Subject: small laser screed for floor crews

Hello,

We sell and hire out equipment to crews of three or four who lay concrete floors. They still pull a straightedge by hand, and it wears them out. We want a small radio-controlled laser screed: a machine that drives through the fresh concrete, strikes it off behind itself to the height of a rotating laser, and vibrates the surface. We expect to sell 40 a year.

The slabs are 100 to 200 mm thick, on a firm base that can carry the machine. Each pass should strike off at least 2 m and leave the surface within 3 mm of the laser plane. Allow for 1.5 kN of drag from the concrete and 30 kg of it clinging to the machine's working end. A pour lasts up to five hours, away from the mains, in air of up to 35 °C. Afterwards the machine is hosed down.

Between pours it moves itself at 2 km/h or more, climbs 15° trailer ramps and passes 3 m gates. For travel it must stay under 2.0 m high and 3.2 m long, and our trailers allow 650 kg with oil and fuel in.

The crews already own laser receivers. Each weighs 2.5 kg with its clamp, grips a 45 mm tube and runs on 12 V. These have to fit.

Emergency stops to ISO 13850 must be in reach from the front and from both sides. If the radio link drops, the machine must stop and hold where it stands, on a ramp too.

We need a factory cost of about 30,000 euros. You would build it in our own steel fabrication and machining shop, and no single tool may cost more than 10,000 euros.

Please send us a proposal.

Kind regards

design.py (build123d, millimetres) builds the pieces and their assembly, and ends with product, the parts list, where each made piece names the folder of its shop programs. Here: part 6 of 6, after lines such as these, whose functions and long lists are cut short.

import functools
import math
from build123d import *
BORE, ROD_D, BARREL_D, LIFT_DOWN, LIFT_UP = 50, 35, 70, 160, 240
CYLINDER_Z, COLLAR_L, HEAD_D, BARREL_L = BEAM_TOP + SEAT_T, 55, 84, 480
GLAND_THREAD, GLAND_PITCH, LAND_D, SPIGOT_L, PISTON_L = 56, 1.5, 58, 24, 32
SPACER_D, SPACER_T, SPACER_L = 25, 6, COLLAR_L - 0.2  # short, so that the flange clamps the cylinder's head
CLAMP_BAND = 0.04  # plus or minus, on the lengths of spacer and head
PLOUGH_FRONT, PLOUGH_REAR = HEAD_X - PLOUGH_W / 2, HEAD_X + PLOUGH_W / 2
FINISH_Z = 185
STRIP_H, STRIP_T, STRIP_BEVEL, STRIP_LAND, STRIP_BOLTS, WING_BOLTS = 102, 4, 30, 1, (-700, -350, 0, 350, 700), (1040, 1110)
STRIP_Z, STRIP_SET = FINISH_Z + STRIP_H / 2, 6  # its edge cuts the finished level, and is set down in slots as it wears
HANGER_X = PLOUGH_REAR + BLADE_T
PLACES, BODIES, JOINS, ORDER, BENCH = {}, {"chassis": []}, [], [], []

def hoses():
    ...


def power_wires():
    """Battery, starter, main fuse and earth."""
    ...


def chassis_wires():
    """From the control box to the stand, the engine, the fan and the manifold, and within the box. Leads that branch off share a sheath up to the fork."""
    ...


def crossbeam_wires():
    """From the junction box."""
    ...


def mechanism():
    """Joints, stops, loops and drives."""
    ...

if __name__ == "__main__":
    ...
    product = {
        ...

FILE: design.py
        "tolerances": {
            "Cylinder head": {"general": "ISO 2768-mK", "datums": [[BARREL_D / 2, 0, COLLAR_L], [LAND_D / 2, 0, COLLAR_L + 1]],
                              "features": [{"at": [BARREL_D / 2, 0, 0], "place": CLAMP_BAND}]},
            "Flange spacer": {"general": "ISO 2768-mK", "datums": [[(SPACER_D - SPACER_T) / 2, 0, 0]],
                              "features": [{"at": [(SPACER_D - SPACER_T) / 2, 0, SPACER_L], "place": CLAMP_BAND}]},
        },
        **mechanism(),
        "tools": [{"on": "Blade-1", "at": [HANGER_X, 0, FINISH_Z], "payload_kg": 30}],  # concrete that clings to the head
        # Oil: the pump's 8 cm3 section (24 l/min, 140 bar) feeds the travel valve and both brakes. The flow divider gives each motor a quarter, so
        # the loaded rear wheels pull even if a front one has no grip. Its bypass opens only in transport mode, for tight turns on hard ground.
        # With the engine dead, the tow valve joins both sides of the motors, and the hand pump releases the brakes or raises the head.
        # Its 3 cm3 section (9 l/min) feeds the steering first (3 l/min, 70 bar) and then the crossbeam (3 l/min for each lift, or the service valve
        # while the lifts stand). All returns by the cooler and the filter. At 100 bar, 5.5 kW at most become heat; the cooler sheds 7 kW, with
        # outside air that it draws through the hood's slots and the cowl and blows out at the windows, the roof vents and the open front.
        # Lines are tied to the frame every 300 mm; the ties are not drawn, and crimped hose ends only at the cylinders
        # Supply: one 12 V rail from the 45 Ah battery and the engine's 50 A alternator, through the isolator switch to the starter stud (25 mm2,
        # 150 A while cranking), and by the 60 A fuse on the floor to the relay board's M5 studs J1 and J2 (10 mm2, 42 A with all on).
        # The engine block is the return, and a 25 mm2 strap bonds it to the frame.
        # Relay board: F4 (10 A) and the key switch (J11) feed the control rail: controller, radio, starter relay (3 A) and, by F9 (3 A), the safety
        # relay with its contact. With the key off nothing draws current. K2 (40 A) feeds F1 (25 A) and K1 (40 A) for the vibrator (13 A, 37 A at
        # the start), F2 (15 A) for the controller's outputs (9.5 A), F7 and F8 (3 A) for each side's levelling valve and sensors (2.4 A), and K4
        # for the lamps: F5 (3 A) the left and the spot lamp, F6 (4 A) the right and the front one. No M12 plug (4 A) lies behind a larger fuse.
        # F3 (15 A) and K3 feed the cooler's fan (8 A), through its thermostat. K6 cranks the engine from the transmitter, beside the key.
        # Controller, thirteen outputs: travel (2), steering (2), brake release, the divider's bypass and the dump valve by the manifold harness;
        # the service valve (2) by the signal cable to the junction box; K1, K3, K4 and K6 by J10. CAN to the radio, and by the junction box to
        # both receivers, both levelling valves and the slope sensor, whose pitch corrects the receivers for their 155 mm behind the cutting edge.
        # It holds the dump valve shut only while both levelling valves report every 50 ms and stand where they were told, and the head rolls
        # less than 5 degrees; then only a move back to level is let through. If it hangs or loses F2, the dump valve's spring opens it as well.
        # The head rises off its grade only while the operator holds the switch, and stops 30 mm under the crossbeam.
        # Stops: both channels of the safety relay (J9) run in series through the front button (J3), the two mast buttons (J7, on a cable
        # of their own) and the radio's stop contacts (J8). Its contact feeds only the coils of K2 and K5, inside the box. A stop, a lost link
        # or a dead supply drops them: K5's resting contact earths the ignition, the outputs die, the dump valve unloads both pump sections, the
        # checks hold the lifts wherever their valves stand, and the springs set the brakes. It resets from the transmitter, and only if the
        # gold resting contact of K7, whose coil hangs behind K2, closes its feedback loop.
        # The operator's transmitter and the rotating laser are units of their own, and are left out.
        "cables": hoses() + power_wires() + chassis_wires() + crossbeam_wires(),
        "order": ORDER,
        "show": [
            {"move": {"left lift": 230, "right lift": 230, "beam float": 8.5}, "seconds": 1.2},
            {"move": {"steering": 65}, "seconds": 0.6},
            {"move": {"steering": -65}, "seconds": 0.8},
            {"move": {"steering": 0, "left lift": 0, "right lift": 0, "beam float": 0}, "seconds": 1.2},
            {"move": {"roll": 500, "left lift": 20, "right lift": -15, "vibrator": 1800, "crankshaft": 1800, "beam float": -4}, "seconds": 1.4, "steady": True},
            {"move": {"roll": 1000, "left lift": 0, "right lift": 0, "vibrator": 3600, "crankshaft": 3600, "beam float": 0}, "seconds": 1.4, "steady": True},
        ],
        "spec": {
            "grams": 500000,
            "volts": 12,
            "loads": [{"on": "Wear strip-1", "newtons": 1500, "way": [1, 0, 0], "at": [PLOUGH_FRONT - STRIP_T, 0, STRIP_Z]}],  # drag of the concrete
        },
    }
